**Background**

A systems integrator is preparing an indoor robot for one customer's site. It needs the rolling base: a mecanum-wheel robot chassis that drives ahead, drives sideways and turns on the spot. The integrator adds batteries, a laser scanner and site equipment. The robot finds its position with the scanner.

**Goals**

- Reach 0.4 m/s ahead and sideways, fully loaded.
- Carry four 12 V 7 Ah batteries, each 151 x 65 x 94 mm and 2.4 kg.
- Carry one forward-looking scanner of 4.5 kg, level within 1 degree. It takes M6 screws in both sides, 148 mm apart. Each side has three holes in an upright line, spaced 20 and 42 mm from the top.
- Provide a matching mount facing backwards, empty for now.
- Let the integrator attach equipment without drilling the frame.
- Include an emergency stop to IEC 60947-5-5. It cuts the motors and leaves the controller running; releasing it must not start motion.
- Keep motor disturbances out of the controller's 12 V supply.

**Constraints**

- At most 600 mm wide, 700 mm long and 270 mm high, without batteries and scanner.
- At most 10.5 kg in that state, so that one person can lift it onto a bench.
- At least 15 mm clear of the floor between the wheels.
- Dry rooms with hard, level floors; runs of about an hour, a few times a week.
- One chassis a year. The maker is a small metal workshop: one unit can't pay for dies or moulds, and one fitter assembles it with hand tools.
- Cost matters moderately. This is a middle-priced product, and standard bought parts are preferred to specials.

**Design reasoning**

## What sideways travel asks of the wheels

The batteries and scanner weigh 4 x 2.4 + 4.5 = 14.1 kg. With a 9.3 kg chassis that makes 23.4 kg. I size for 24 kg, or 59 N a wheel.

Driving sideways is the hard case, because the rollers turn under load. With greased bushes (friction 0.1) and a rolling loss of 0.03, each wheel needs:

59 N x (0.1 x 2.1 / 9.25 + 0.03) x 1.41 x 0.0755 m = 0.33 N m.

Dry bushes at friction 0.3 would need 0.62 N m, so the wheels are bought with PTFE grease in them.

## Where four batteries and four drives fit

| Choice | Taken | Alternative | Why it loses |
|---|---|---|---|
| Frame | Bolted slotted L profile, 35 x 18 x 1.5 mm | 20 x 20 mm slotted bar | A 16 mm bearing hole leaves 2 mm each side; the 35 mm post leaves 9.5 mm |
| Batteries | Two in each side bay | All four between the motors | Four upright in a row need 260 mm; the motors leave 180 mm, or 253 mm at the full 700 mm length |
| Drive | Belt, 14 to 20 teeth | Same gear motor straight on the axle | It gives 0.29 N m where 0.33 is needed |
| Wheel support | A post on each side | Inner post alone | Wheel load bends the axle with 1.9 N m instead of 1.0 |
| Stop | Button switches a relay | Button in the motor line | Its contact carries 3 A; four stalled motors draw 8 A |

The belts also move the motors inward, which leaves the front end free for the driver boards. Opposed motors lie in line, with 10 mm between their cans.

## One profile for the whole frame

Two nested lengths make a 35 x 19.5 mm post. Single lengths make the rails. The frame takes about 8.6 m, which at 103 mm² weighs 2.4 kg.

The slots serve the integrator. Those on the end rails and bridge are open at their ends, so nuts slide in later. The side rails' slots are closed by the end rails, and the sills' are crossed by bolts near each end, so their nuts must go in before assembly.

The lower rails' legs form level ledges. Each bay is 153.5 x 134 mm between rail heads and end stops, and takes two batteries crosswise. They go in from the side, over the sill. A sill carries 11.8 N from each battery, 205 mm from the post's middle: 2.4 N m, or about 8 MPa.

## Hanging the scanner level

Two profile lengths cross the frame as a bridge. If one carried the whole scanner, it would see 22.5 N x 179 mm = 4.0 N m and about 14 MPa. The weight hangs ahead of the bridge and twists it, so a 3 mm tie underneath joins both lengths into one beam. The front and rear scanner brackets are alike.

## From motor to floor

| Link | Needed or applied | Available |
|---|---|---|
| Wheel torque | 0.33 N m | 0.29 x 20/14 x 0.95 = 0.39 N m rated, 1.35 N m at stall |
| Sideways speed | 0.4 m/s | About 0.46 m/s |
| Axle at inner bearing | 90 N belt pull x 53 mm = 4.8 N m at stall | 95 MPa in 8 mm stainless steel, which yields at about 200 MPa; 6 mm would see 225 MPa |
| Inner bearing | 90 x 118.5 / 65.5 = 163 N from the belt at stall | Static rating above 500 N |

The gear motor runs at 110 rpm light and stalls at 1.0 N m. Sideways it gives 0.24 N m, so on a straight motor curve it turns at about 83 rpm, which is 58 rpm at the wheel. Ahead, the rollers stand still and the speed is about 0.55 m/s.

One hub carries each wheel on a long spigot and bears on the outer bearing. A sliding thrust collar is set against the inner one and takes up the length tolerances. The corner post is slid on along the axle before it is screwed tight, so the axle lines up the two bearings.

Two M5 screws, 20 mm apart, clamp each motor holder to the inner rail. At stall the belt pulls with 90 N, 38 mm above them, which asks about 180 N of friction at each, or 1.2 kN of clamp at friction 0.15. An open channel in the stop's profile faces the holder's leg and would leave it about 4 mm from contact, so a packing strip of 18 x 4 x 3 mm fills the channel at the height of the stop's screw. At the same clamp that screw holds 0.15 x 1200 = 180 N, so the stop can take the 90 N. The tipping, 90 x 38 / 20 = 171 N at each screw, stays with the holder. Holder and stop can shift 1.25 mm each way to set the belt, but the front ones only 0.9 mm toward the wheel, where they meet the driver carrier.

## Making one of each

| Pieces | Material | Process | What it asks of the shape |
|---|---|---|---|
| Rails, posts, stops | Aluminium 6063-T6 | Sawn, drilled where needed | Square cuts, round holes |
| Motor plate, bridge tie, packing strips | Aluminium 6061-T6 | Laser | Flat outlines |
| Board tray, battery seats | Aluminium 5052-H32 | Laser; tray also bent | One sheet thickness each |
| Scanner brackets | Aluminium 6063-T6 | Sawn channel, milled | Cheeks and back from one section |
| Driver carrier | ABS | Laser, holes drilled | Flat, held in slots |
| Cable guides | Acetal | Laser, drilled | Rounded window |
| Hubs, collars, bearing holders | Aluminium 6061-T6 | Turned | Round; radial screws in hubs and collars |
| Axles | Stainless steel 303 | Turned, milled, ground | One diameter with flats |
| Crush sleeves | Stainless steel 304 | Sawn tube | Plain length |
| Circuit boards | FR4 | Etched and soldered | Flat, on spacers, pillars or pin strips |

Wheels, gear motors, pulleys, belts, bearings, connectors and the stop are bought.

## Two supplies and a stop

The right bay feeds the motors through a 15 A fuse. The left bay feeds the controller through a 2 A fuse. They share no wire; optocouplers pass the signals between them.

The stop opens the coil circuit of a 16 A relay. This cuts the motor supply and shorts the motors through a braking resistor. The relay pulls in again only on a fresh command from the controller. The model shows the boards with their connectors and fuses only: relay, resistor, optocouplers and motor bridges aren't in it yet and must still be laid out.

Motor leads run through clips on the left top rail, then through the left one of two cable guides; the drivers' supply comes through the right one. The guides' windows start 97 mm above the floor, over the belts and under the scanner.

## Building it up and getting back in

1. Bolt crossbars and inner rails together round the driver carrier; add the stops with their packing strips glued in, the inner posts and the end rails.
2. Fit each wheel with its axle, then slide on its corner post.
3. Hang the belts, screw on the motor holders from outside and set the stops against them, while a key has a free run.
4. Add sills, battery seats, side rails and the emergency stop.
5. Add boards, bridge and scanner brackets; finish the wiring.

With its motor holder unscrewed, a belt comes off the inner end of its axle. A wheel change is slower: the bridge, side rail and sill, and on the right the board tray, must be freed before the corner post comes off. I accept that for one robot on light duty.

## Verdict against the brief

| Target | Verdict |
|---|---|
| 0.4 m/s loaded | Met on motor ratings at 24 kg: 0.55 ahead, 0.46 sideways; this leaves only about 0.6 kg for site equipment. Rated torque would just carry 24 x 0.39 / 0.33 = 28 kg, sideways at about 0.43 m/s; the roller friction is assumed, so this is to be tested at that weight. The buyer must say before release whether 28 - 23.4 = 4.6 kg of equipment, less what heavier gear motors add, is enough. The speeds assume 12 V at the motors; 0.4 sideways needs about 10.8 V there at 24 kg and 11.3 V at 28 kg, so the drop in batteries, wires and bridges must be worked out |
| Four batteries | Met: 153.5 x 134 mm bays, each for two batteries of 151 x 130 mm together |
| Scanner and its screw pattern | Holes met, 20 and 42 mm apart; 148 mm between cheeks leaves no play, and paint narrows it. The gap must be made wider and shimmed to the scanner, and the fit is to be tested |
| Scanner level within 1 degree | Not shown: the buyer must give the scanner's centre of gravity, from which the bridge's twist is to be calculated; then to be tested |
| Empty rear mount | Met: a second bracket like the front one, whose gap must be widened too |
| Equipment without drilling | Met on end rails and bridge; nuts for side rails and sills must go in before assembly |
| Emergency stop | Latching button with a positive-opening contact; its certificate, the stop and the restart are to be tested |
| Separate controller supply | No common wire; its leads share the cable guides with the motors' wires, so pick-up is to be tested |
| 600 x 700 x 270 mm | Met: 525 x 627 x 238 mm |
| 10.5 kg | Met by estimate: frame 2.4, wheels 2.8, gear motors 1.3, the rest 2.8, in all 9.3 kg; the new gear motors may add 1.2 kg at most |
| 15 mm floor clearance | Met: 21 mm under the lowest screw tips |
| Light duty on level floors | Not met as drawn: the belts pull the gearhead shafts with about twice what these may allow. An hour's run is met: at 3 A the motors take 3 Ah, and one 7 Ah battery alone gives over 4 Ah at that current |
| No dies or moulds; hand tools | Met, with a bench vice for the press fits |
| Middle price | Not costed; to be done with the new gear motors, before release |

The weakest spot is the gearhead shaft. The belt pulls it with 0.24 N m / 11.1 mm = 22 N sideways at 24 kg, and with 26 N at 28 kg, where a unit of this size may allow only about 10 N. It has no outer support, so its sleeve bearing will wear. Before release, the gear motors must give way to ones of the same torque and speed whose output shafts run in ball bearings and, at the belt 21.5 mm from the motor's face, are rated for 26 N running and 90 N at stall, plus the belt's preload, which has still to be worked out. They have yet to be found, may cost and weigh more, and have no room to be longer: the rear shaft ends of opposed motors are only 2 mm apart. The model still has the gear motors with sleeve bearings.

The other trade-offs are:

- The wheels have no suspension, so an uneven floor unloads one of them.
- A 5 degree ramp alone takes the whole rated torque.
- The roller bushes must stay greased.
- The motor holders and their stops are held by friction alone, so their screws must stay tight; their tightening torque is still to be set, with the belt's preload counted in.
- There are no encoders or holding brakes.
- There is no main switch; pulling the battery plugs isolates the robot.

design.py (build123d, millimetres) builds the pieces and their assembly, and ends with product, the parts list, where each made piece names the folder of its shop programs. Its other words: bodies: what moves as one, the first standing still; joins: how the copies of a body hold; joints: a tree, each at 0 in the pose drawn; couples: gears, screws, belts and cables; rolls: how it runs on the floor; cables: drawn only; order: each copy with the way it comes from, and how far; show: about six seconds of the product at work; along: threaded on before the wire is fixed; carries: the load of its use; yearly: how many are made in a year; spec: the ratings, loads, sizes and flows of such a product; drives: what moves each axis; tools: tool points with their payload. Part 1 of 3:

FILE: design.py
"""Mecanum-wheel robot chassis: a frame of one flight-case profile, four belt drives, boards and two scanner brackets."""

import math
from collections import defaultdict

from build123d import *


# The one profile: u runs from the slot's face along the flat leg, v from the leg's outside across the head
LEG, HEAD, HEAD_DEPTH, WALL = 35, 18, 9, 1.5
POST_WIDTH = HEAD + WALL  # two lengths nested into a box
SLOT_AT, SLOT_MOUTH = POST_WIDTH / 2, 5.5
SLOT_ROOM = 8.4  # takes M5 slot nuts of 8 x 4 with a spring ball
M3_HOLE, M4_HOLE, M5_HOLE = 3.4, 4.5, 5.5
CLINCH_HOLE, WASHER, THICK_WASHER = {4: 5.4, 5: 6.4}, 1, 2  # for self-clinching nuts; thickness of the washers that bridge a slot's ribs
SLEEVE_D, SLEEVE_BORE, SLEEVE_HOLE = 5.4, 4.2, 5.5  # keeps a cross bolt from crushing the head

# Frame
WIDTH, LENGTH, TOP, BOTTOM = 500, 514, 189, 26
POST_FOOT, POST_TOP = BOTTOM + WALL, TOP - HEAD_DEPTH
POST_FACE = LENGTH / 2 - WALL
AXLE_Y = POST_FACE - LEG / 2
CORNER_X, INNER_X = WIDTH / 2 - WALL - POST_WIDTH / 2, 145.75
POST_BOLT_Y = (POST_FACE - HEAD_DEPTH / 2, POST_FACE - LEG + HEAD_DEPTH / 2)
CROSSBAR_SLOT_Z, RAIL_SLOT_Z, FLANGE_SCREW_Z = BOTTOM + SLOT_AT, POST_FOOT + SLOT_AT, 164.5
LEDGE = POST_FOOT + WALL  # the legs of inner rails and sills are level, and the corner posts stand on the sills
CORNER_BOLT_Z, INNER_BOLT_Z = (RAIL_SLOT_Z, 149.5, 172), (50, 150)
SIDE_RAIL, SILL, CROSSBAR = LENGTH - 2 * HEAD, 2 * POST_FACE, 2 * INNER_X + POST_WIDTH
INNER_RAIL, RAIL_X, SILL_X = SILL - 1, 87, WIDTH / 2 - WALL + WASHER + HEAD_DEPTH  # x of their slots' faces
RAIL_BOLT_X, RAIL_BOLT_Y = 114, (236, 248)
BRIDGE_SCREW_X, BRIDGE_SCREW_Y = WIDTH / 2 - SLOT_AT, (7, 20)
TIE, TIE_HOLES = (140, 2 * (LEG - HEAD_DEPTH), 3), (122, 26)

# Battery bays: each takes two 12 V 7 Ah batteries of 151 x 65 x 94, crosswise between the heads of rail and sill
BAY_X, BAY_WIDTH = (RAIL_X + SILL_X) / 2, SILL_X - RAIL_X - 2 * HEAD_DEPTH
SEAT, SEAT_ARM, SEAT_WEB, STRAP_NOTCH = (BAY_WIDTH - 1, 158, 1.5), 25, 68, 4
PEG, PEG_AT, PEG_Y = (10, 12), HEAD_DEPTH + 13, 72  # end stops; PEG_AT counts from the slot's face
STRAP, ROLL_PITCH, ROLL_TURNS = (20, 1.2), 1.6, 8
BATTERY_PLUG, POLE_SPACING, BATTERY_PLUG_Y, PLUG_HOLES = (16, 24, 8), 7.2, -112, (-8.5, -1)
LEAD_FUSE, FUSE_FOOT, FUSE_LEAD_Z, LEAD_FUSE_Y, FUSE_HOLES = (11, 22, 26), (38, 2), 7, -152, (-15, 15)
LEAD_SCREW_Y = [*(BATTERY_PLUG_Y + y for y in PLUG_HOLES), *(LEAD_FUSE_Y + y for y in FUSE_HOLES)]

# Emergency stop in the middle of the rear rail, in an IEC 60947-5-1 D16 hole
STOP_HOLE, STOP_Z, STOP_NECK, STOP_DEPTH, STOP_BEZEL = 16.2, 167, 16, 20, (24, 5)
MUSHROOM, STOP_STEM, STOP_TRAVEL, STOP_TAG = (30, 10), 11, 4, (0.5, 2.8, 6)

# Wires, and the clips and ties that hold them
WIRE, LANE, RIBBON = 2.2, 2.5, 1  # 1 mm2 wire, the room that one takes in a bundle, and the flat cable's thickness
CLIP, CLIP_WALL, CABLE_TIE, TIE_AT = (14, 12), 1.4, (2.5, 1), 6  # TIE_AT counts from the end of the motor's can

# Scanner bracket; heights count from the bridge's slot
BRACKET_WIDTH, BRACKET_DEPTH, BRACKET_WALL, BRACKET_TOP, BRACKET_FOOT = 160, 42, 6, 39, -59
WINDOW_WIDTH, WINDOW_TOP, WINDOW_CORNER = 130, -8, 3.5
BRACKET_HOLE_X, BRACKET_HOLE_Z, BRACKET_HOLE = 61, 32, 7
PAD_FROM, PAD_TO, PAD_HEIGHT = 50, 70, 1
CHEEK_CORNER, CHEEK_RISE, CHEEK_HOLE_Y, CHEEK_HOLE_Z, CHEEK_HOLE = 14, 17, 23, (28, 8, -34), 6.6

# Wheel: bought ready built, two of each hand
WHEEL_RADIUS, ROLLERS = 75.5, 16
WHEEL_X, PITCH = (CORNER_X + INNER_X) / 2, 360 / ROLLERS
ROLLER_D, ROLLER_LENGTH, TAB_GAP = 18.5, 38, 39
ROLLER_CIRCLE = WHEEL_RADIUS - ROLLER_D / 2
BUSH_D, BUSH_BORE, BUSH_LENGTH = 6, 4.2, 38.5
TUBE_D, TUBE_BORE, TAB_HOLE, ROLLER_SCREW = 4, 3.2, 3.2, 50
SHEET, PLATE_RADIUS, BOSS_WIDTH = 1, 71.5, 28.7
BOSS_RADIUS, BOSS_FOOT, BOSS_BEND, DISH_START = 30.5, 35, 3, 40
DISH_CONES = ((42, 0.6), (51, 1.1))  # radius at which the dish steepens, and by what slope
CREST, CREST_ROUND = PITCH / 4, 2  # degrees from a roller to its crest, and over which crests and valleys are rounded
CREST_CLOCK = PITCH / 12  # so that the bolt holes of two plates meet with crest against valley
WHEEL_BORE, BOLT_CIRCLE, WHEEL_BOLTS, BOLT_HOLE = 22.2, 47.6, 6, 5.3
WHEEL_TURN = {"front left": -0.5, "front right": 3, "rear left": 0, "rear right": 3}

# Axle and what sits on it
AXLE_D, AXLE_PLAY, AXLE_FLAT, FLAT_LENGTH = 8, 0.01, 3.5, 6
BEARING_D, BEARING_WIDTH, BEARING_GRIP, INNER_RING = 16, 5, 0.01, 10.6  # 688
HOLDER_D, HOLDER_HEAD, HOLDER_SEAT, HOLDER_GRIP, HOLDER_TAIL, HOLDER_BORE = 20, 6.5, 16, 0.05, 3.5, 12.5
HUB_D, FLANGE_D, FLANGE, HUB_FILLET, NOSE, HUB_SCREW_AT = 22, 56, 2.5, 1, 0.5, 10
SPIGOT_D, SPIGOT, WHEEL_SPACER = WHEEL_BORE - 0.1, 22, BOSS_WIDTH - 2 * SHEET
HUB_LENGTH = CORNER_X - WHEEL_X - POST_WIDTH / 2 - HOLDER_HEAD - BOSS_WIDTH / 2
THRUST_D, THRUST_TAIL = 21.5, 4  # the thrust collar slides in and out of the wheel's bore, and so takes up the gap between the bearings
END_COLLAR, INNER_COLLAR, COLLAR_GAP = (18, 8), (20, 10), 0.5
END_COLLAR_X = CORNER_X + POST_WIDTH / 2 + HOLDER_TAIL + COLLAR_GAP + END_COLLAR[1] / 2
INNER_COLLAR_X = INNER_X - POST_WIDTH / 2 - HOLDER_TAIL - COLLAR_GAP - INNER_COLLAR[1] / 2
BREAK = 0.4  # lead-in on bores and shaft ends

# Belt stage: T5 to DIN 7721, 330 long
BELT_X, BELT_WIDTH, BELT_PITCH, BELT_TEETH, BELT_BACK, BELT_TOOTH, CORD = 106.5, 10, 5, 66, 1, 1.2, 0.42
WHEEL_TEETH, MOTOR_TEETH, PULLEY_WIDTH, PULLEY_FLANGE = 20, 14, 14, 1.2
WHEEL_PULLEY_HUB, MOTOR_PULLEY_HUB = (21, 8), (15, 5)
WHEEL_PITCH_R, MOTOR_PITCH_R = (teeth * BELT_PITCH / math.tau for teeth in (WHEEL_TEETH, MOTOR_TEETH))
BELT_SPAN = (BELT_TEETH - (WHEEL_TEETH + MOTOR_TEETH) / 2) * BELT_PITCH / 2
CENTRES = BELT_SPAN - (WHEEL_PITCH_R - MOTOR_PITCH_R) ** 2 / (2 * BELT_SPAN)
AXLE_FROM, AXLE_TO = BELT_X - PULLEY_WIDTH / 2, END_COLLAR_X + END_COLLAR[1] / 2
PULLEY_SCREW_X = BELT_X + (PULLEY_WIDTH + WHEEL_PULLEY_HUB[1]) / 2
HUB_SCREW_X = tuple(WHEEL_X + side * (BOSS_WIDTH / 2 + HUB_SCREW_AT) for side in (-1, 1))
FLATS = tuple(x - AXLE_FROM for x in (PULLEY_SCREW_X, INNER_COLLAR_X, *HUB_SCREW_X, END_COLLAR_X - 0.5))

# Gear motor, 37 mm type: six M3 on a 31 circle, shaft 7 off centre
MOTOR_D, CAN_LENGTH, GEARHEAD, FACE_PLATE, BACK_PLATE = 36.8, 56, 24, 3, 5
SHAFT_D, SHAFT_OFFSET, SHAFT_LENGTH, SHAFT_FLAT, BOSS_D, BOSS_LENGTH, FACE_CIRCLE = 6, 7, 21.5, 2.5, 12, 6, 31
TAG_CIRCLE, TAG_ANGLE, TAG_LENGTH, GEAR_RATIO = 22.5, 60, 5, 50
CLUSTERS = ((-5.6, 8.1, -17.5), (-5.2, -0.9, -14.2), (0.4, -7.9, -10.9))
SHAFT_Y = AXLE_Y - CENTRES
MOTOR_Y = SHAFT_Y - SHAFT_OFFSET

# Motor holder; lengths count from the motor's axis toward its wheel, heights from the floor
MOTOR_PLATE, PLATE_FROM, HOLDER_POST_AT, HOLDER_TOP = 2, -20, 20.5, 94
HOLDER_SCREWS, HOLDER_BOLT_SPACING, FACE_SCREWS = (-12, 8), 18, (30, 150, 210, 330)
HOLDER_MIDDLE = (POST_FOOT + HOLDER_TOP) / 2
STOP_Y, FRONT_STOP, REAR_STOP = MOTOR_Y + HOLDER_POST_AT + LEG, 65, 75
DRIVE_SCREW_Y, SETTING_HOLE = (*(MOTOR_Y + y for y in HOLDER_SCREWS), STOP_Y + SLOT_AT), 7.5  # holder and stop shift 1.25 each way to set the belt
PACKING = (TIE[2], SLOT_AT - SLOT_ROOM / 2 - WALL, HEAD)  # as deep as the open channel beside a stop's slot

# Cable guide on each front holder; the wires cross the frame at its window, over the belts and under the scanner
GUIDE_WINDOW, GUIDE_BAR, GUIDE_SHEET, GUIDE_FOOT, GUIDE_AT, GUIDE_SCREW_Z = (22, 8), 3, 5, 14, 19, HOLDER_TOP - 8
CROSSING_Y, CROSSING_Z = -(MOTOR_Y + HOLDER_POST_AT + GUIDE_AT), HOLDER_TOP + GUIDE_BAR + GUIDE_WINDOW[1] / 2

# Boards and what carries them
BOARD, BOARD_HOLE = 1.6, 3.2
CARRIER = (2 * RAIL_X + 12, 72.5, 5)
CARRIER_Y, CARRIER_Z = -POST_FACE + 0.25 + CARRIER[1] / 2, RAIL_SLOT_Z - SLOT_MOUTH / 2
DRIVER, DRIVER_HOLES, DRIVER_X, DRIVER_Y, PILLAR = (78, 51), (69, 42), 41.5, -226.5, 15
DRIVER_Z = CARRIER_Z + CARRIER[2] + PILLAR
BOARDS_X, BOARDS_Z, SPACER = 183, 155.5, 6
CONTROLLER, CONTROLLER_HOLES, CONTROLLER_Y = (100, 120), ((-46, -56), (-46, 56), (46, -41), (46, 43)), -97
OPTO, OPTO_HOLES, OPTO_Y = (100, 58), (92, 44), -189
MODULE, MODULE_AT, STRIP_SPACING = (66, 46), (8, -22), 40.64
TRAY_SHEET, TRAY_BEND = 2.5, 2.5
TRAY_LEFT, TRAY_REAR = BOARDS_X - CONTROLLER[0] / 2, CONTROLLER_Y + CONTROLLER[1] / 2
TRAY_TOP, TRAY_FRONT, TRAY_RIGHT = BOARDS_Z - SPACER, LEG - POST_FACE, WIDTH / 2 - WALL
TAB_WIDTH, TAB_LENGTH, TAB_HOLE_AT, SIDE_TAB_Y = 14, 22, 15, (-198, -52)
WHEEL_NOTCH = (164, 220, -202)

# Terminals, headers and fuse holders
GRID, PIN, PIN_GRIP, PIN_LENGTH = 2.54, 0.7, 0.02, 6
STRIP_WAYS, STRIP_BASE, SOCKET_HEIGHT = 20, 2.5, 8.5
SHROUD, SHROUD_HEIGHT, SHROUD_FLOOR, PLUG, LATCH_HEIGHT = (8.9, 20.4), 9, 2.4, (6.1, 17.3, 11), 27
FUSE_HOLDER, FUSE, BLADE, BLADE_SPACING = (20, 6, 13), (19, 5, 11), (5.2, 0.65, 6.5), 9.2
TERMINAL_DEPTH, TERMINAL_HEIGHT, MOUTH, MOUTH_Z, MOUTH_DEPTH = 9, 10, 3.2, 3.6, 4
TERMINALS = {"Driver terminal": (6, 7.5), "Power terminal": (6, 5), "Controller terminal": (4, 5), "Stop terminal": (2, 5)}  # ways, pitch

# Where they stand on each board, by reference: piece, x, y and turn
DRIVER_FITTINGS = {"J1": ("Driver terminal", -2, 19.5, 180), "J2": ("Box header", 31, 0, 0), "F1": ("Fuse holder", -12, 2.5, 90), "F2": ("Fuse holder", -5, 2.5, 90)}
OPTO_FITTINGS = {"J1": ("Power terminal", -44.5, -2, -90), "J2": ("Box header", 14.5, 15, 0), "J3": ("Box header", 34.5, 15, 0),
                 "J4": ("Box header", 6, -14, 90), "J5": ("Box header", 28, -14, 90), "J6": ("Stop terminal", 44.5, -11, 90)}
SENSOR_HEADERS = [*(("Wide sensor header", x, y, 0) for x, y in ((-31, 53), (-35, 44.5), (-34, 36))),
                  *(("Narrow sensor header", x, y, 0) for y, xs in ((53, (-20.5, -12.5, -4.5, 3.5)), (44.5, (-22.5, -14.5, -6.5)), (36, (-7.5, 1.5))) for x in xs)]
CONTROLLER_FITTINGS = {"J1": ("Controller terminal", -44.5, 1, -90), "J2": ("Latch header", -17.5, -52.5, 90), "J3": ("Latch header", 29.5, -52.5, 90),
                       "J4": ("Latch header", 32.5, 54, 90),
                       **{ref: ("Socket strip", MODULE_AT[0], MODULE_AT[1] + side * STRIP_SPACING / 2, 90) for ref, side in (("J5", -1), ("J6", 1))},
                       **{f"J{k}": header for k, header in enumerate(SENSOR_HEADERS, 7)}}
MODULE_FITTINGS = {ref: ("Pin strip", 0, side * STRIP_SPACING / 2, 90) for ref, side in (("J1", -1), ("J2", 1))}

BASE = (Align.CENTER, Align.CENTER, Align.MIN)
HUNG = (Align.CENTER, Align.CENTER, Align.MAX)


def grid(size, x=0, y=0):
    """The four corners of a rectangle of holes."""
    return [(x + i * size[0] / 2, y + j * size[1] / 2) for i in (-1, 1) for j in (-1, 1)]


def polar(radius, angle):
    return radius * math.cos(math.radians(angle)), radius * math.sin(math.radians(angle))


# ---------------------------------------------------------------- frame

def slot_side(side, edge):
    """One rib and its lip, from the mouth round to the web."""
    mouth, room = SLOT_AT + side * SLOT_MOUTH / 2, SLOT_AT + side * SLOT_ROOM / 2
    rib, web = room + side * WALL, HEAD_DEPTH - WALL
    return [(web, room), (WALL, room), (WALL, mouth), (0, mouth), (0, edge), (WALL, edge), (WALL, rib), (web, rib), (web, edge)]


SECTION = [*slot_side(-1, 0), (LEG, 0), (LEG, WALL), (HEAD_DEPTH, WALL), (HEAD_DEPTH, HEAD), *slot_side(1, HEAD)[::-1]]


def post_holes(foot, bolts):
    """Cross bolts pass the head of one half and the leg of the other; the bearing holder passes both legs."""
    middle = (foot + POST_TOP) / 2
    across = ((HEAD_DEPTH / 2, SLEEVE_HOLE), (LEG - HEAD_DEPTH / 2, M4_HOLE))
    return [(u, z - middle, d) for z in bolts for u, d in across] + [(LEG / 2, WHEEL_RADIUS - middle, HOLDER_SEAT)]


END_HOLES = [(TOP - FLANGE_SCREW_Z, s * x, M5_HOLE) for s in (-1, 1) for x in (INNER_X, CORNER_X)]
SIDE_HOLES = [(TOP - CORNER_BOLT_Z[-1], s * POST_BOLT_Y[1], M4_HOLE) for s in (-1, 1)]
PEG_HOLES = [(PEG_AT, s * PEG_Y, M4_HOLE) for s in (-1, 1)]

# Each cut of the profile: its length, the holes across the leg (u, z, diameter), and those through the slot's floor (z, diameter)
CUTS = {
    "End rail": (WIDTH, END_HOLES, []),
    "Rear rail": (WIDTH, END_HOLES + [(TOP - STOP_Z, 0, STOP_HOLE)], []),
    "Left rail": (SIDE_RAIL, SIDE_HOLES, []),
    "Right rail": (SIDE_RAIL, SIDE_HOLES + [(TOP - TRAY_TOP + TRAY_SHEET - TAB_HOLE_AT, y, M4_HOLE) for y in SIDE_TAB_Y], []),
    "Corner post": (POST_TOP - LEDGE, post_holes(LEDGE, CORNER_BOLT_Z), []),
    "Inner post": (POST_TOP - POST_FOOT, post_holes(POST_FOOT, INNER_BOLT_Z), []),
    "Sill": (SILL, PEG_HOLES + [(PEG_AT, s * y, M3_HOLE) for s in (-1, 1) for y in LEAD_SCREW_Y], [(s * y, M4_HOLE) for s in (-1, 1) for y in POST_BOLT_Y]),
    "Crossbar": (CROSSBAR, [(POST_FACE + HEAD_DEPTH - y, s * RAIL_BOLT_X, M4_HOLE) for s in (-1, 1) for y in RAIL_BOLT_Y], [(s * INNER_X, M5_HOLE) for s in (-1, 1)]),
    "Inner rail": (INNER_RAIL, PEG_HOLES + [(RAIL_BOLT_X - RAIL_X, s * y, M4_HOLE) for s in (-1, 1) for y in RAIL_BOLT_Y],
                   [(s * y, SETTING_HOLE) for s in (-1, 1) for y in DRIVE_SCREW_Y]),
    "Bridge rail": (WIDTH, [(LEG - y, s * BRIDGE_SCREW_X, M5_HOLE) for s in (-1, 1) for y in BRIDGE_SCREW_Y]
                    + [(LEG - TIE_HOLES[1] / 2, s * TIE_HOLES[0] / 2, M4_HOLE) for s in (-1, 1)], []),
    "Holder post": (HOLDER_TOP - POST_FOOT, [(HEAD_DEPTH / 2, s * HOLDER_BOLT_SPACING / 2, SLEEVE_HOLE) for s in (-1, 1)]
                    + [(GUIDE_AT, s * (GUIDE_SCREW_Z - HOLDER_MIDDLE), M4_HOLE) for s in (-1, 1)], []),
    "Front stop": (FRONT_STOP, [], []),
    "Rear stop": (REAR_STOP, [], []),
}


def profile(length, leg_holes, slot_holes):
    with BuildPart() as cut:
        with BuildSketch():
            Polygon(*SECTION, align=None)
        extrude(amount=length / 2, both=True)
        for u, z, d in leg_holes:
            with Locations(Plane((u, 0, z), z_dir=(0, -1, 0))):
                Hole(d / 2)
        for z, d in slot_holes:
            with Locations(Plane((HEAD_DEPTH, SLOT_AT, z), z_dir=(1, 0, 0))):
                Hole(d / 2, 2 * WALL)
    return cut.part


def make_end_rail():
    return profile(*CUTS["End rail"])


def make_rear_rail():
    return profile(*CUTS["Rear rail"])


def make_left_rail():
    return profile(*CUTS["Left rail"])


def make_right_rail():
    return profile(*CUTS["Right rail"])


def make_corner_post():
    return profile(*CUTS["Corner post"])


def make_inner_post():
    return profile(*CUTS["Inner post"])


def make_sill():
    return profile(*CUTS["Sill"])


def make_crossbar():
    return profile(*CUTS["Crossbar"])


def make_inner_rail():
    return profile(*CUTS["Inner rail"])


def make_bridge_rail():
    return profile(*CUTS["Bridge rail"])


def make_holder_post():
    return profile(*CUTS["Holder post"])


def make_front_stop():
    return profile(*CUTS["Front stop"])


def make_rear_stop():
    return profile(*CUTS["Rear stop"])


def make_packing_strip():
    """It fills the stop's open channel, so that the motor holder's leg bears on the stop"""
    with BuildPart() as strip:
        Box(*PACKING, align=(Align.MIN, Align.MIN, Align.CENTER))
    return strip.part


def make_crush_sleeve():
    return ring(SLEEVE_D, SLEEVE_BORE, HEAD)


def make_bridge_tie():
    """Makes one beam of the two bridge rails, so that the scanner hangs level"""
    with BuildPart() as tie:
        with BuildSketch():
            RectangleRounded(*TIE[:2], 3)
        extrude(amount=TIE[2])
        with Locations(*grid(TIE_HOLES)):
            Hole(M4_HOLE / 2)
    return tie.part


def make_battery_seat():
    """Two arms lie on the ledges, under the end stops; the strap goes round the web between them"""
    with BuildPart() as seat:
        with BuildSketch() as outline:
            Rectangle(SEAT[0], SEAT_WEB)
            with GridLocations(SEAT[0] - SEAT_ARM, 0, 2, 1):
                Rectangle(SEAT_ARM, SEAT[1])
            with GridLocations(0, SEAT_WEB, 1, 2):
                Rectangle(STRAP[0] + 4, 2 * STRAP_NOTCH, mode=Mode.SUBTRACT)
            fillet(outline.vertices(), 1.5)
        extrude(amount=SEAT[2])
        with GridLocations(SILL_X - RAIL_X - 2 * PEG_AT, 2 * PEG_Y, 2, 2):
            Hole(M4_HOLE / 2)
    return seat.part


def cheek_outline():
    """A cheek from the side: depth from the bracket's back, and height."""
    with BuildSketch() as cheek:
        Polygon((0, BRACKET_FOOT), (BRACKET_WALL, BRACKET_FOOT), (BRACKET_DEPTH, BRACKET_FOOT + CHEEK_RISE), (BRACKET_DEPTH, BRACKET_TOP), (0, BRACKET_TOP), align=None)
        fillet(cheek.vertices().group_by(Axis.X)[-1], CHEEK_CORNER)
    return cheek.sketch


def make_scanner_bracket():
    with BuildPart() as bracket:
        with BuildSketch(Plane.YZ):
            add(cheek_outline())
            with Locations(*[(CHEEK_HOLE_Y, z) for z in CHEEK_HOLE_Z]):
                Circle(CHEEK_HOLE / 2, mode=Mode.SUBTRACT)
        extrude(amount=BRACKET_WIDTH / 2, both=True)
        with BuildSketch():
            with Locations((0, BRACKET_WALL)):
                Rectangle(BRACKET_WIDTH - 2 * BRACKET_WALL, BRACKET_DEPTH, align=(Align.CENTER, Align.MIN))
            Rectangle(2 * PAD_FROM, 2 * PAD_HEIGHT)
            with GridLocations(2 * PAD_TO + 20, 0, 2, 1):
                Rectangle(20, 2 * PAD_HEIGHT)
        extrude(amount=-BRACKET_FOOT, both=True, mode=Mode.SUBTRACT)
        with BuildSketch(Plane.XZ):
            with Locations((0, WINDOW_TOP)):
                RectangleRounded(WINDOW_WIDTH, -2 * BRACKET_FOOT, WINDOW_CORNER, align=(Align.CENTER, Align.MAX))
            for z, d in ((0, M5_HOLE), (BRACKET_HOLE_Z, BRACKET_HOLE)):
                with Locations((-BRACKET_HOLE_X, z), (BRACKET_HOLE_X, z)):
                    Circle(d / 2)
        extrude(amount=-BRACKET_WALL, mode=Mode.SUBTRACT)
    return bracket.part


def make_motor_plate():
    post = HOLDER_POST_AT + HEAD_DEPTH / 2
    with BuildPart() as plate:
        with BuildSketch():
            with Locations((PLATE_FROM, POST_FOOT - WHEEL_RADIUS)):
                RectangleRounded(post + 7 - PLATE_FROM, HOLDER_TOP - POST_FOOT, 2, align=Align.MIN)
        extrude(amount=MOTOR_PLATE / 2, both=True)
        with Locations((SHAFT_OFFSET, 0)):
            Hole(BOSS_D / 2 + 0.1)
        with Locations(*[polar(FACE_CIRCLE / 2, a) for a in FACE_SCREWS]):
            Hole(M3_HOLE / 2)
        with Locations(*[(y, RAIL_SLOT_Z - WHEEL_RADIUS) for y in HOLDER_SCREWS]):
            Hole(CLINCH_HOLE[5] / 2)
        with Locations((post, HOLDER_MIDDLE - WHEEL_RADIUS)), GridLocations(0, HOLDER_BOLT_SPACING, 1, 2):
            Hole(M4_HOLE / 2)
    return plate.part


def make_cable_guide():
    """Its window is at the origin, and its foot points along -y."""
    drop = CROSSING_Z - GUIDE_SCREW_Z
    with BuildPart() as guide:
        with BuildSketch():
            RectangleRounded(*(size + 2 * GUIDE_BAR for size in GUIDE_WINDOW), GUIDE_BAR)
            RectangleRounded(GUIDE_FOOT, drop + GUIDE_FOOT / 2, GUIDE_BAR, align=(Align.CENTER, Align.MAX))
            RectangleRounded(*GUIDE_WINDOW, 1.5, mode=Mode.SUBTRACT)
        extrude(amount=GUIDE_SHEET)
        with Locations((0, -drop)):
            Hole(M4_HOLE / 2)
    return guide.part


def make_driver_carrier():
    with BuildPart() as carrier:
        with BuildSketch():
            RectangleRounded(*CARRIER[:2], 2)
        extrude(amount=CARRIER[2])
        with Locations(*[p for s in (-1, 1) for p in grid(DRIVER_HOLES, s * DRIVER_X, DRIVER_Y - CARRIER_Y)]):
            Hole(M3_HOLE / 2)
    return carrier.part


TRAY_HOLES = [(BOARDS_X + x, CONTROLLER_Y + y) for x, y in CONTROLLER_HOLES] + grid(OPTO_HOLES, BOARDS_X, OPTO_Y)
TRAY_SETBACK = TRAY_SHEET + TRAY_BEND


def tray_floor():
    """The flat middle of the tray, up to where its bends begin."""
    right, front = TRAY_RIGHT - TRAY_SETBACK, TRAY_FRONT + TRAY_SETBACK
    with BuildSketch() as floor:
        with Locations((TRAY_LEFT, front)):
            Rectangle(right - TRAY_LEFT, TRAY_REAR - front, align=Align.MIN)
        with Locations((WHEEL_NOTCH[0], WHEEL_NOTCH[2])):
            RectangleRounded(WHEEL_NOTCH[1] - WHEEL_NOTCH[0], 40, 4, align=(Align.MIN, Align.MAX), mode=Mode.SUBTRACT)
        with Locations(*TRAY_HOLES):
            Circle(M3_HOLE / 2, mode=Mode.SUBTRACT)
    return floor.sketch


def tab(root, outward, up, hole):
    """A right-angled tab of the tray; root is the middle of its bend's start, on the face that becomes its outside."""
    plane = Plane(root, x_dir=outward, z_dir=Vector(outward).cross(Vector(0, 0, up)))
    with BuildPart() as bent:
        with BuildSketch(plane):
            with Locations((0, TRAY_SETBACK)):
                Circle(TRAY_SETBACK)
                Circle(TRAY_BEND, mode=Mode.SUBTRACT)
            Rectangle(TRAY_SETBACK, TRAY_SETBACK, align=Align.MIN, mode=Mode.INTERSECT)
            with Locations((TRAY_BEND, TRAY_SETBACK)):
                Rectangle(TRAY_SHEET, TAB_LENGTH - TRAY_SETBACK, align=Align.MIN)
        extrude(amount=TAB_WIDTH / 2, both=True)
        with Locations(Plane(plane.from_local_coords((0, TAB_HOLE_AT)), z_dir=outward)):
            Hole(hole / 2)
    return bent.part


def make_board_tray():
    """Its underside is z = 0; x and y are those of the frame."""
    with BuildPart() as tray:
        extrude(tray_floor(), TRAY_SHEET)
        add(tab((INNER_X, TRAY_FRONT + TRAY_SETBACK, TRAY_SHEET), (0, -1, 0), -1, M5_HOLE))
        for y in SIDE_TAB_Y:
            add(tab((TRAY_RIGHT - TRAY_SETBACK, y, 0), (1, 0, 0), 1, CLINCH_HOLE[4]))
    return tray.part


# ---------------------------------------------------------------- wheel and axle

def rounded(u, width):
    """The size of u, with the corner at zero rounded over that width."""
    return abs(u) if abs(u) >= width else (u * u + width * width) / (2 * width)


def rim_height(r, angle):
    """The middle of the wheel plate's sheet: a dish that runs into a zigzag, whose flanks stand square to the rollers."""
    half = PITCH / 2
    a = abs((angle - CREST_CLOCK + half) % PITCH - half)
    a = rounded(a, CREST_ROUND) if a < half / 2 else half - rounded(half - a, CREST_ROUND)
    zigzag = (TAB_GAP + SHEET) / math.sqrt(2) - r * math.sin(math.radians(CREST + a))
    dish = SHEET / 2 + sum(slope * (r - start + rounded(r - start, 2)) / 2 for start, slope in DISH_CONES)
    return (zigzag + dish - rounded(zigzag - dish, 4)) / 2


def rim_rings(side, outer):
    """Closed sections of the plate's inner (-1) or outer (1) face, from the flat ring outward."""
    step, count, rings = 0.01, 12 * ROLLERS, []
    for r in (DISH_START + (outer - DISH_START) * k / 18 for k in range(19)):
        points = []
        for a in (CREST_CLOCK + 360 * k / count for k in range(count)):
            outward = (rim_height(r + step, a) - rim_height(r - step, a)) / (2 * step) * (r > DISH_START)
            around = (rim_height(r, a + step) - rim_height(r, a - step)) / (2 * r * math.radians(step))
            points.append((*polar(r, a), rim_height(r, a) + side * SHEET / 2 * math.hypot(1, outward, around)))
        rings.append(Wire([Edge.make_spline(points, periodic=True, parameters=list(range(count + 1)))]))
    return rings


def boss_section(bore):
    """Half the section of the raised centre, from the bore to the flat ring."""
    with BuildSketch(Plane.XZ) as section:
        with BuildLine():
            top = (BOSS_WIDTH - SHEET) / 2
            FilletPolyline((-SHEET, top), (BOSS_RADIUS, top), (BOSS_FOOT, SHEET / 2), (DISH_START - SHEET, SHEET / 2), radius=BOSS_BEND)
            offset(amount=SHEET / 2)
        make_face()
        with Locations((bore / 2, -SHEET)):
            Rectangle(DISH_START - SHEET - bore / 2, BOSS_WIDTH, align=Align.MIN, mode=Mode.INTERSECT)
    return section.sketch


def roller_seat(k, hand):
    """Roller k in the wheel: its middle, with z along its axis."""
    return Rot(0, 0, CREST_CLOCK - hand * CREST + k * PITCH) * Plane((ROLLER_CIRCLE, 0, 0), x_dir=(1, 0, 0), z_dir=(0, hand, 1)).location


TAB_SEATS = [roller_seat(k, hand) * Pos(0, 0, (TAB_GAP + SHEET) / 2) for hand in (-1, 1) for k in range(ROLLERS)]
WHEEL_HOLES = [polar(BOLT_CIRCLE / 2, 360 * k / WHEEL_BOLTS) for k in range(WHEEL_BOLTS)]


def make_wheel_plate():
    inner, outer = rim_rings(-1, PLATE_RADIUS), rim_rings(1, PLATE_RADIUS)
    skin = [*Shell.make_loft(inner).faces(), *Shell.make_loft(outer).faces(), Face.make_surface_from_curves(inner[-1].edge(), outer[-1].edge())]
    with BuildPart() as plate:
        add(Solid(Shell([*skin, Face(inner[0]), Face(outer[0])])))
        Hole(DISH_START - 1.5 * SHEET)
        revolve(boss_section(WHEEL_BORE).faces())
        with Locations(*WHEEL_HOLES):
            Hole(BOLT_HOLE / 2)
        with Locations(*TAB_SEATS):
            Cylinder(TAB_HOLE / 2, 3 * SHEET, mode=Mode.SUBTRACT)
    return plate.part


def ring(d, bore, length, edge=0):
    """A plain ring about z, centred on the origin."""
    with BuildPart() as piece:
        Cylinder(d / 2, length)
        Hole(bore / 2)
        if edge:
            chamfer(piece.edges().filter_by(GeomType.CIRCLE), edge)
    return piece.part


def make_roller():
    end = WHEEL_RADIUS - math.hypot(ROLLER_CIRCLE, ROLLER_LENGTH / 2 / math.sqrt(2)) - 0.05  # the barrels roll as one circle
    half = ROLLER_LENGTH / 2
    with BuildPart() as roller:
        with BuildSketch(Plane.XZ) as section:
            with BuildLine():
                ThreePointArc((end, -half), (ROLLER_D / 2, 0), (end, half))
                Polyline((end, half), (BUSH_D / 2, half), (BUSH_D / 2, -half), (end, -half))
            make_face()
            fillet(section.vertices().group_by(Axis.X)[-1], 0.5)
        revolve()
    return roller.part


def make_roller_bush():
    return ring(BUSH_D, BUSH_BORE, BUSH_LENGTH)


def make_roller_tube():
    return ring(TUBE_D, TUBE_BORE, TAB_GAP)


def make_wheel_spacer():
    """The wheel's core, which keeps the bolts from drawing the two raised centres in"""
    with BuildPart() as spacer:
        add(ring(FLANGE_D, WHEEL_BORE, WHEEL_SPACER, BREAK))
        with Locations(*WHEEL_HOLES):
            Hole(BOLT_HOLE / 2)
    return spacer.part


def screw_hole(d, z):
    """A radial tapped hole, from the axis along +x."""
    return Solid.make_cylinder(d / 2, 20, Plane((0, 0, z), z_dir=(1, 0, 0)))


def make_hub():
    """Its long spigot carries the wheel, so that one bore alone fits the axle."""
    spigot, barrel, nose = SPIGOT_D / 2, HUB_D / 2, INNER_RING / 2
    with BuildPart() as hub:
        with BuildSketch(Plane.XZ) as section:
            Polygon((AXLE_D / 2, -SPIGOT), (spigot, -SPIGOT), (spigot, 0), (FLANGE_D / 2, 0), (FLANGE_D / 2, FLANGE), (barrel, FLANGE), (barrel, HUB_LENGTH - NOSE),
                    (nose + NOSE, HUB_LENGTH - NOSE), (nose, HUB_LENGTH), (AXLE_D / 2, HUB_LENGTH), align=None)
            corners = section.vertices()
            fillet([v for v in corners if abs(v.X - barrel) + abs(v.Y - FLANGE) < 0.01], HUB_FILLET)
            chamfer([v for v in section.vertices() if v.Y < 1 - SPIGOT or v.X < nose - 1 or v.X > FLANGE_D / 2 - 1 or abs(v.X - barrel) + abs(v.Y - HUB_LENGTH + NOSE) < 0.01], BREAK)
        revolve()
        with Locations(*WHEEL_HOLES):
            Hole(BOLT_HOLE / 2)
        add(screw_hole(4, HUB_SCREW_AT).rotate(Axis.Z, 180 / WHEEL_BOLTS), mode=Mode.SUBTRACT)
    return hub.part


def make_thrust_collar():
    """The wheel's inner face is z = 0; its nose bears on the bearing's inner ring only."""
    barrel, nose = THRUST_D / 2, INNER_RING / 2
    with BuildPart() as piece:
        with BuildSketch(Plane.XZ) as section:
            Polygon((AXLE_D / 2, -THRUST_TAIL), (barrel, -THRUST_TAIL), (barrel, HUB_LENGTH - NOSE), (nose + NOSE, HUB_LENGTH - NOSE), (nose, HUB_LENGTH), (AXLE_D / 2, HUB_LENGTH), align=None)
            chamfer([v for v in section.vertices() if v.X < nose - 1 or v.X > barrel - 1], BREAK)
        revolve()
        add(screw_hole(4, HUB_SCREW_AT), mode=Mode.SUBTRACT)
    return piece.part


def make_axle():
    with BuildPart() as axle:
        Cylinder((AXLE_D - AXLE_PLAY) / 2, AXLE_TO - AXLE_FROM, align=BASE)
        chamfer(axle.edges().filter_by(GeomType.CIRCLE), BREAK)
        with Locations(*[(AXLE_FLAT, 0, z) for z in FLATS]):
            Box(AXLE_D, AXLE_D, FLAT_LENGTH, align=(Align.MIN, Align.CENTER, Align.CENTER), mode=Mode.SUBTRACT)
    return axle.part


def make_bearing_holder():
    """Its head bears on the post at z = 0."""
    with BuildPart() as holder:
        Cylinder(HOLDER_D / 2, HOLDER_HEAD, align=BASE)
        Cylinder((HOLDER_SEAT + HOLDER_GRIP) / 2, POST_WIDTH + HOLDER_TAIL, align=HUNG)
        with Locations((0, 0, HOLDER_HEAD)):
            CounterBoreHole(HOLDER_BORE / 2, (BEARING_D - BEARING_GRIP) / 2, BEARING_WIDTH)
        ends = holder.edges().filter_by(GeomType.CIRCLE).group_by(Axis.Z)
        chamfer(ends[0] + ends[-1], BREAK)
    return holder.part


def collar(d, length):
    with BuildPart() as piece:
        add(ring(d, AXLE_D, length, BREAK))
        add(screw_hole(4, 0), mode=Mode.SUBTRACT)
    return piece.part


def make_end_collar():
    return collar(*END_COLLAR)


def make_inner_collar():
    return collar(*INNER_COLLAR)


# ---------------------------------------------------------------- bought drive parts

def pulley(teeth, flange_d, hub, bore, screw):
    """T5 pulley, centred on its belt, with the hub toward +z and a groove on +x."""
    tip = teeth * BELT_PITCH / math.tau - CORD
    with BuildPart() as wheel:
        with BuildSketch():
            Circle(tip)
            with PolarLocations(tip, teeth):
                Polygon((-1.4, -0.85), (0.3, -1.65), (0.3, 1.65), (-1.4, 0.85), align=None, mode=Mode.SUBTRACT)
        extrude(amount=PULLEY_WIDTH / 2, both=True)
        with Locations(*[(0, 0, s * (PULLEY_WIDTH - PULLEY_FLANGE) / 2) for s in (-1, 1)]):
            Cylinder(flange_d / 2, PULLEY_FLANGE)
        with Locations((0, 0, PULLEY_WIDTH / 2)):
            Cylinder(hub[0] / 2, hub[1], align=BASE)
        with BuildSketch(Plane.XY.offset(-PULLEY_WIDTH / 2)):
            Circle(tip - 2.2)
            Circle(tip - 3.2, mode=Mode.SUBTRACT)
        extrude(amount=0.4, mode=Mode.SUBTRACT)
        Hole(bore / 2)
        add(screw_hole(screw, (PULLEY_WIDTH + hub[1]) / 2), mode=Mode.SUBTRACT)
    return wheel.part


def make_wheel_pulley():
    return pulley(WHEEL_TEETH, 37, WHEEL_PULLEY_HUB, AXLE_D, 4)


def make_motor_pulley():
    return pulley(MOTOR_TEETH, 25, MOTOR_PULLEY_HUB, SHAFT_D, 3)


def make_belt():
    """The wheel pulley is at the origin, the motor pulley on +x; the teeth in mesh are left out"""
    lean = math.degrees(math.acos((WHEEL_PITCH_R - MOTOR_PITCH_R) / CENTRES))

    def tangent(lift, side):
        return Vector(polar(WHEEL_PITCH_R + lift, side * lean)), Vector(polar(MOTOR_PITCH_R + lift, side * lean)) + Vector(CENTRES, 0)

    def loop(lift):
        (a, b), (d, c) = tangent(lift, 1), tangent(lift, -1)
        with BuildSketch() as outline:
            with BuildLine():
                Line(a, b)
                ThreePointArc(b, (CENTRES + MOTOR_PITCH_R + lift, 0), c)
                Line(c, d)
                ThreePointArc(d, (-WHEEL_PITCH_R - lift, 0), a)
            make_face()
        return outline.sketch

    with BuildPart() as belt:
        with BuildSketch():
            add(loop(BELT_BACK - CORD))
            add(loop(-CORD), mode=Mode.SUBTRACT)
            for side in (-1, 1):
                a, b = tangent(-CORD, side)
                with Locations(*[Location(a + (b - a).normalized() * k * BELT_PITCH, side * lean) for k in range(2, int(CENTRES / BELT_PITCH))]):
                    Polygon((-BELT_TOOTH, -0.9), (0.2, -1.4), (0.2, 1.4), (-BELT_TOOTH, 0.9), align=None)
        extrude(amount=BELT_WIDTH / 2, both=True)
    return belt.part


CAN_END = -GEARHEAD - CAN_LENGTH
TAGS = [Vector(*polar(TAG_CIRCLE / 2, TAG_ANGLE + a), CAN_END - TAG_LENGTH + 0.7) for a in (0, 180)]
FACE_HOLES = [polar(FACE_CIRCLE / 2, 30 + 60 * k) for k in range(6)]
CAGE_PILLARS = [polar(FACE_CIRCLE / 2, 60 + 120 * k) for k in range(3)]


def make_motor_can():
    """Can with flux ring, magnets, brushes and solder tags, and the gearhead's back plate; the mounting face is z = 0."""
    with BuildPart() as can:
        for d, start, length in ((MOTOR_D - 1, CAN_END, CAN_LENGTH), (MOTOR_D, CAN_END + 18, 37), (MOTOR_D, -GEARHEAD, BACK_PLATE), (10, CAN_END - 3, 3)):
            with Locations((0, 0, start)):
                Cylinder(d / 2, length, align=BASE)
        with Locations((0, 0, CAN_END + 2)):
            Cylinder(MOTOR_D / 2 - 1.5, CAN_LENGTH - 3.5, align=BASE, mode=Mode.SUBTRACT)
        with BuildSketch(Plane.XY.offset(CAN_END + 21)):
            Circle(MOTOR_D / 2 - 1)
            Circle(12, mode=Mode.SUBTRACT)
            Rectangle(MOTOR_D, 10, mode=Mode.SUBTRACT)
        extrude(amount=29)
        with Locations((0, 0, CAN_END + 2)), PolarLocations(7.6, 2, TAG_ANGLE):
            Box(7, 4, 9, align=BASE)
        with Locations((0, 0, CAN_END + 11)), PolarLocations(MOTOR_D / 2, 2, 20):
            Box(6, 8, 4.5, mode=Mode.SUBTRACT)
        with Locations((0, 0, CAN_END)), PolarLocations(TAG_CIRCLE / 2, 2, TAG_ANGLE):
            Box(0.5, 2.9, TAG_LENGTH, align=HUNG)
        Hole(1.62)
    return can.part


def make_motor_rotor():
    """Shaft, commutator, windings, armature and pinion"""
    with BuildPart() as rotor:
        for d, start, length in ((3.17, CAN_END - 4, CAN_LENGTH + 13), (8, CAN_END + 3, 11), (19, CAN_END + 16, 38), (23, CAN_END + 22, 26), (6, BACK_PLATE - GEARHEAD + 0.5, 3.8)):
            with Locations((0, 0, start)):
                Cylinder(d / 2, length, align=BASE)
    return rotor.part


def make_gearhead_face():
    with BuildPart() as face:
        Cylinder(MOTOR_D / 2, FACE_PLATE, align=HUNG)
        with Locations(*FACE_HOLES):
            Hole(1.5)
        with Locations((SHAFT_OFFSET, 0)):
            Cylinder(BOSS_D / 2, BOSS_LENGTH, align=BASE)
            Hole(SHAFT_D / 2 + 0.025)
        with Locations(*[(x, y, -FACE_PLATE) for x, y, _ in CLUSTERS]):
            Cylinder(1, GEARHEAD - FACE_PLATE - BACK_PLATE, align=HUNG)
    return face.part


def make_gearhead_pillar():
    with BuildPart() as pillar:
        Cylinder(2.2, GEARHEAD - FACE_PLATE - BACK_PLATE, align=HUNG)
    return pillar.part


def make_gear_train():
    """The three cluster gears between pinion and output gear, at their pitch circles"""
    with BuildPart() as train:
        with Locations(*CLUSTERS):
            Cylinder(6.8, 2, align=BASE)
            Cylinder(2.4, 6.5, align=BASE)
            Cylinder(1, 6.5, align=BASE, mode=Mode.SUBTRACT)
    return train.part


def make_output_shaft():
    with BuildPart() as shaft:
        for d, start, length in ((SHAFT_D, -6.5, SHAFT_LENGTH + 6.5), (15.6, -6.5, 3), (4.2, BACK_PLATE - GEARHEAD + 0.2, 13), (7, BACK_PLATE - GEARHEAD + 0.2, 4)):
            with Locations((0, 0, start)):
                Cylinder(d / 2, length, align=BASE)
        with Locations((SHAFT_FLAT, 0, BOSS_LENGTH + 0.5)):
            Box(SHAFT_D, SHAFT_D, SHAFT_LENGTH, align=(Align.MIN, Align.CENTER, Align.MIN), mode=Mode.SUBTRACT)
    return shaft.part


# ---------------------------------------------------------------- standard parts

def shank(d, length):
    with BuildPart() as rod:
        Cylinder(d / 2, length, align=HUNG)
        chamfer(rod.edges().sort_by(Axis.Z)[0], 0.12 * d)
    return rod.part


def make_slotted_screw(length):
    """ISO 1207 M5."""
    with BuildPart() as screw:
        Cylinder(4.25, 3.3, align=BASE)
        chamfer(screw.edges().sort_by(Axis.Z)[-1], 0.4)
        with Locations((0, 0, 3.3)):
            Box(9, 1.2, 2.8, mode=Mode.SUBTRACT)
        add(shank(5, length))
    return screw.part


def make_pan_screw(d, length):
    head, height = {3: (5.6, 2.4), 4: (8, 3.1)}[d]
    with BuildPart() as screw:
        Cylinder(head / 2, height, align=BASE)
        chamfer(screw.edges().sort_by(Axis.Z)[-1], 0.45 * height)
        with Locations((0, 0, height)), PolarLocations(0, 2, 0, 180):
            Box(0.5 * head, 0.2 * d, height, mode=Mode.SUBTRACT)
        add(shank(d, length))
    return screw.part


def make_cap_screw(length):
    """ISO 4762 M5."""
    with BuildPart() as screw:
        Cylinder(4.25, 5, align=BASE)
        chamfer(screw.edges().sort_by(Axis.Z)[-1], 0.4)
        add(hexagon(4, 5).moved(Pos(0, 0, 2.25)), mode=Mode.SUBTRACT)
        add(shank(5, length))
    return screw.part


def hexagon(flats, height):
    with BuildPart() as prism:
        with BuildSketch():
            RegularPolygon(flats / 2, 6, major_radius=False)
        extrude(amount=height)
    return prism.part


def make_hexagon_bolt(length):
    with BuildPart() as bolt:
        add(hexagon(7, 2.8))
        add(shank(4, length))
    return bolt.part


def make_set_screw(d, length):
    with BuildPart() as screw:
        add(shank(d, length))
        add(hexagon(d / 2, d).moved(Pos(0, 0, -d / 2)), mode=Mode.SUBTRACT)
    return screw.part


def make_nut(d, flats, height, collar_height=0):
    with BuildPart() as nut:
        add(hexagon(flats, height))
        if collar_height:
            Cylinder(0.46 * flats, height + collar_height, align=BASE)
        Hole(d / 2)
    return nut.part


def make_slot_nut():
    """M5; the sprung ball in its tail, on +x, bears on the slot's floor, so that it stays where it is pushed."""
    with BuildPart() as nut:
        with Locations((2, 0)):
            Box(12, 8, 4, align=BASE)
        with Locations((5.5, 0, HEAD_DEPTH - 2 * WALL - 2)):
            Sphere(2)
        Hole(2.5)
    return nut.part


def make_clinch_nut(d, body):
    with BuildPart() as nut:
        Cylinder(body / 2, 2, align=BASE)
        Cylinder(CLINCH_HOLE[d] / 2, 0.9, align=HUNG)
        Hole(d / 2)
    return nut.part


def half_ring(radius, thick):
    with BuildSketch() as half:
        Circle(radius)
        Circle(radius - thick, mode=Mode.SUBTRACT)
        Rectangle(radius, 2 * radius, align=(Align.MAX, Align.CENTER), mode=Mode.INTERSECT)
    return half.sketch


def make_battery_strap():
    """Hook-and-loop strap, closed round the seat's web; the length that goes round the batteries is rolled up until they are fitted."""
    span, thick, outer = SEAT_WEB - 2 * STRAP_NOTCH, STRAP[1], (ROLL_TURNS + 2) * ROLL_PITCH
    with BuildPart() as strap:
        with BuildSketch(Plane.YZ):
            with Locations((0, SEAT[2] / 2)):
                RectangleRounded(span + 2 * thick, SEAT[2] + 2 * thick, thick)
                Rectangle(span, SEAT[2], mode=Mode.SUBTRACT)
            for k in range(2 * ROLL_TURNS):
                radius = outer - k * ROLL_PITCH / 2
                with Locations(Location((-outer, SEAT[2] + outer + k % 2 * ROLL_PITCH / 2), 180 * k)):
                    add(half_ring(radius, thick))
        extrude(amount=STRAP[0] / 2, both=True)
    return strap.part


def make_cable_clip():
    """Self-adhesive, on z = 0; its sprung tongue grips up to four wires that run side by side along y."""
    with BuildPart() as clip:
        with BuildSketch(Plane.XZ):
            Rectangle(CLIP[0], 2 * CLIP_WALL + WIRE, align=(Align.CENTER, Align.MIN))
            with Locations((CLIP_WALL, CLIP_WALL)):
                Rectangle(CLIP[0], WIRE, align=(Align.CENTER, Align.MIN), mode=Mode.SUBTRACT)
            with Locations((CLIP[0] / 2, CLIP_WALL + WIRE / 2)):
                Rectangle(CLIP_WALL, WIRE / 2, align=(Align.MAX, Align.MIN))
        extrude(amount=CLIP[1] / 2, both=True)
    return clip.part


def make_cable_tie():
    """Round a motor's can, and over the four wires that lie on its top, toward +y."""
    can, (width, thick) = (MOTOR_D - 1) / 2, CABLE_TIE
    lean = math.degrees(math.atan2(2 * LANE, can + WIRE) + math.acos(can / math.hypot(2 * LANE, can + WIRE)))
    with BuildPart() as tie:
        with BuildSketch():
            for grow, mode in ((thick, Mode.ADD), (0, Mode.SUBTRACT)):
                with BuildLine():
                    start, top = Vector(polar(can + grow, 90 - lean)), Vector(2 * LANE, can + WIRE + grow)
                    Polyline(start, top, (-top.X, top.Y), (-start.X, start.Y))
                    ThreePointArc((-start.X, start.Y), (0, -can - grow), start)
                make_face(mode=mode)
            with Locations((0, -can)):
                Rectangle(4.5, 4, align=(Align.CENTER, Align.MAX))
        extrude(amount=width / 2, both=True)
    return tie.part


def make_stop_switch():
    """Bezel, threaded neck and contact chamber with two tags; the panel's face is z = 0."""
    with BuildPart() as switch:
        Cylinder(STOP_BEZEL[0] / 2, STOP_BEZEL[1], align=BASE)
        chamfer(switch.edges().sort_by(Axis.Z)[-1], 1)
        Cylinder(STOP_NECK / 2, STOP_DEPTH, align=HUNG)
        with Locations((0, 0, STOP_BEZEL[1])):
            Hole(STOP_STEM / 2 + 0.1, STOP_BEZEL[1] + 2 * STOP_TRAVEL)
        with Locations((0, 0, -STOP_DEPTH)), GridLocations(0, 3 * LANE, 1, 2):
            Box(*STOP_TAG, align=HUNG)
    return switch.part

def make_stop_button():
    """It latches when struck, and is turned to let it out."""
    under = STOP_BEZEL[1] + STOP_TRAVEL
    with BuildPart() as button:
        with BuildSketch(Plane.XZ):
            with BuildLine():
                Polyline((0, under + MUSHROOM[1]), (0, -STOP_TRAVEL), (STOP_STEM / 2, -STOP_TRAVEL), (STOP_STEM / 2, under), (MUSHROOM[0] / 2, under), (MUSHROOM[0] / 2, under + 6))
                TangentArc((0, under + MUSHROOM[1]), (MUSHROOM[0] / 2, under + 6), tangent=(1, 0))
            make_face()
        revolve()
    return button.part


def standing_ring(d, bore, length):
    with BuildPart() as piece:
        Cylinder(d / 2, length, align=BASE)
        Hole(bore / 2)
    return piece.part


# ---------------------------------------------------------------- boards

def bare_board(size, holes=()):
    with BuildPart() as board:
        Box(*size, BOARD, align=BASE)
        if holes:
            with Locations(*holes):
                Hole(BOARD_HOLE / 2)
    return board.part


def make_driver_board():
    with BuildPart() as board:
        add(bare_board(DRIVER, grid(DRIVER_HOLES)))
        with Locations(*[DRIVER_FITTINGS[ref][1:3] for ref in ("F1", "F2")]):  # the fuse holders' legs and pegs
            with GridLocations(0, BLADE_SPACING, 1, 2):
                Hole(1)
            with Locations((1.2, 0)):
                Hole(1.2)
    return board.part


def make_controller_board():
    return bare_board(CONTROLLER, CONTROLLER_HOLES)


def make_opto_board():
    return bare_board(OPTO, grid(OPTO_HOLES))


def make_processor_module():
    return bare_board(MODULE)


def make_terminal(ways, pitch):
    """Screw terminal; its mouths look along -y."""
    half = TERMINAL_DEPTH / 2
    with BuildPart() as block:
        with BuildSketch(Plane.YZ):
            Polygon((-half, 0), (half, 0), (half, 6), (half - 1.5, TERMINAL_HEIGHT), (1.5 - half, TERMINAL_HEIGHT), (-half, 6), align=None)
        extrude(amount=ways * pitch / 2, both=True)
        with Locations((0, -half, MOUTH_Z)), GridLocations(pitch, 0, ways, 1):
            Box(MOUTH, 2 * MOUTH_DEPTH, MOUTH, mode=Mode.SUBTRACT)
        with Locations((0, 0, TERMINAL_HEIGHT)), GridLocations(pitch, 0, ways, 1):
            Hole(1.9, 1.5)
            Box(0.7, 3, 4.4, mode=Mode.SUBTRACT)
    return block.part


def make_fuse_holder():
    """For an ISO 8820-3 type C blade fuse."""
    with BuildPart() as holder:
        Box(*FUSE_HOLDER, align=BASE)
        with Locations((0, 0, FUSE_HOLDER[2])), GridLocations(BLADE_SPACING, 0, 2, 1):
            Box(BLADE[0] - PIN_GRIP, BLADE[1] - PIN_GRIP, BLADE[2] + 0.5, align=HUNG, mode=Mode.SUBTRACT)
    return holder.part


def make_fuse():
    with BuildPart() as fuse:
        Box(FUSE[0] - 1, FUSE[1] - 1, FUSE[2], align=BASE)
        with GridLocations(BLADE_SPACING, 0, 2, 1):
            Box(*BLADE, align=HUNG)
        with Locations((0, 0, FUSE[2])):
            Box(*FUSE[:2], 2, align=HUNG)
            with GridLocations(13, 0, 2, 1):
                Box(3, 2, 1.2, align=HUNG, mode=Mode.SUBTRACT)
    return fuse.part


def make_box_header():
    """IEC 60603-13, ten ways, with the key slot on -x."""
    with BuildPart() as header:
        Box(*SHROUD, SHROUD_HEIGHT, align=BASE)
        with Locations((0, 0, SHROUD_FLOOR)):
            Box(PLUG[0] + 0.4, PLUG[1] + 0.6, SHROUD_HEIGHT, align=BASE, mode=Mode.SUBTRACT)
            Box(SHROUD[0], 4.5, SHROUD_HEIGHT, align=(Align.MAX, Align.CENTER, Align.MIN), mode=Mode.SUBTRACT)
            with GridLocations(GRID, GRID, 2, 5):
                Cylinder(PIN / 2, PIN_LENGTH, align=BASE)
    return header.part


def make_latch_header():
    """The same header between two ejector levers."""
    end = SHROUD[1] / 2
    with BuildPart() as header:
        with BuildSketch(Plane.YZ):
            Polygon((end - 1, 0), (end + 5.8, 0), (end + 5.8, 12), (end + 4, 14), (end + 2.5, LATCH_HEIGHT), (end - 0.5, LATCH_HEIGHT), (end - 1, 20), align=None)
            mirror(about=Plane.YZ)
        extrude(amount=3, both=True)
        add(make_box_header())
    return header.part


def make_ribbon_plug():
    with BuildPart() as plug:
        Box(*PLUG, align=BASE)
        with Locations((-PLUG[0] / 2, 0, 0)):
            Box(1.6, 3.8, SHROUD_HEIGHT - SHROUD_FLOOR, align=BASE)
        with GridLocations(GRID, GRID, 2, 5):
            Cylinder((PIN - PIN_GRIP) / 2, PIN_LENGTH + 0.4, align=BASE, mode=Mode.SUBTRACT)
    return plug.part


def make_battery_plug():
    """Two poles in a keyed shroud, which opens along +y."""
    width, length, height = BATTERY_PLUG
    with BuildPart() as plug:
        Box(*BATTERY_PLUG, align=BASE)
        chamfer(plug.edges().filter_by(Axis.Y).group_by(Axis.X)[0], 2)
        with Locations((0.5, length / 2, height / 2)):
            Box(width - 3, length * 2 / 3, height - 2, mode=Mode.SUBTRACT)
        with Locations(Plane.XZ.offset(-length / 4)), Locations((0, height / 2)), GridLocations(POLE_SPACING, 0, 2, 1):
            Cylinder(1.75, length / 2 - 2)
        with Locations(*[(0, y) for y in PLUG_HOLES]):
            Hole(BOARD_HOLE / 2)
    return plug.part


def make_lead_fuse():
    """Screw-down holder with its cap on; the wire goes in at one end and out at the other."""
    width, length, height = LEAD_FUSE
    with BuildPart() as holder:
        Box(width, length, height / 2, align=BASE)
        with Locations((0, 0, height / 2)):
            Box(width - 2, length - 2, height / 2, align=BASE)
        fillet(holder.edges().group_by(Axis.Z)[-1], 2)
        Box(width, *FUSE_FOOT, align=BASE)
        with Locations(*[(0, y) for y in FUSE_HOLES]):
            Hole(BOARD_HOLE / 2)
    return holder.part


def make_sensor_header(ways):
    """2.54 friction-lock header."""
    with BuildPart() as header:
        with BuildSketch(Plane.YZ):
            Polygon((-2.9, 0), (2.9, 0), (2.9, 11.5), (2.1, 11.5), (1.2, 9), (1.9, 8.2), (1.9, 3.2), (-2.9, 3.2), align=None)
        extrude(amount=ways * GRID / 2, both=True)
        with GridLocations(GRID, 0, ways, 1):
            Box(PIN, PIN, 10.7, align=BASE)
    return header.part


def make_socket_strip():
    with BuildPart() as strip:
        Box(GRID, STRIP_WAYS * GRID, SOCKET_HEIGHT, align=BASE)
        with Locations((0, 0, SOCKET_HEIGHT)), GridLocations(0, GRID, 1, STRIP_WAYS):
            Hole((PIN - PIN_GRIP) / 2, PIN_LENGTH + 0.4)
    return strip.part


def make_pin_strip():
    """It hangs under its board."""
    with BuildPart() as strip:
        Box(GRID, STRIP_WAYS * GRID, STRIP_BASE, align=HUNG)
        with GridLocations(0, GRID, 1, STRIP_WAYS):
            Cylinder(PIN / 2, STRIP_BASE + PIN_LENGTH, align=HUNG)
    return strip.part


# ---------------------------------------------------------------- where each copy goes, and in what order
# Every thread without a lock nut is put in with medium thread locker.

X, Y, Z = Vector(1, 0, 0), Vector(0, 1, 0), Vector(0, 0, 1)
CORNERS = {"front left": (-1, -1), "front right": (1, -1), "rear left": (-1, 1), "rear right": (1, 1)}
places, bodies, joins, joints, couples, drives, tyres, order = defaultdict(list), defaultdict(list, frame=[]), [], [], [], [], [], []


def copy(piece, place, body=None):
    """Notes one more copy of a piece, and gives its name."""
    places[piece].append(place)
    name = f"{piece}-{len(places[piece])}"
    if body:
        bodies[body].append(name)
    return name


def facing(at, z, x=None):
    return Plane(Vector(at), x_dir=x, z_dir=z).location


def laid(at, u, v):
    """A cut of the profile, by the corner of its section at mid-length."""
    return facing(at, u.cross(v), u)


def along(place, axis=Z):
    return Plane(place).from_local_coords(axis) - place.position


def step(copies, way=None, travel=40):
    copies = [copies] if isinstance(copies, str) else list(copies)
    return {"put": copies} if way is None else {"put": copies, "from": list(way), "travel": travel}


def group(name, steps, way, travel):
    return [{"group": name, "steps": steps}, step("@" + name, way, travel)]
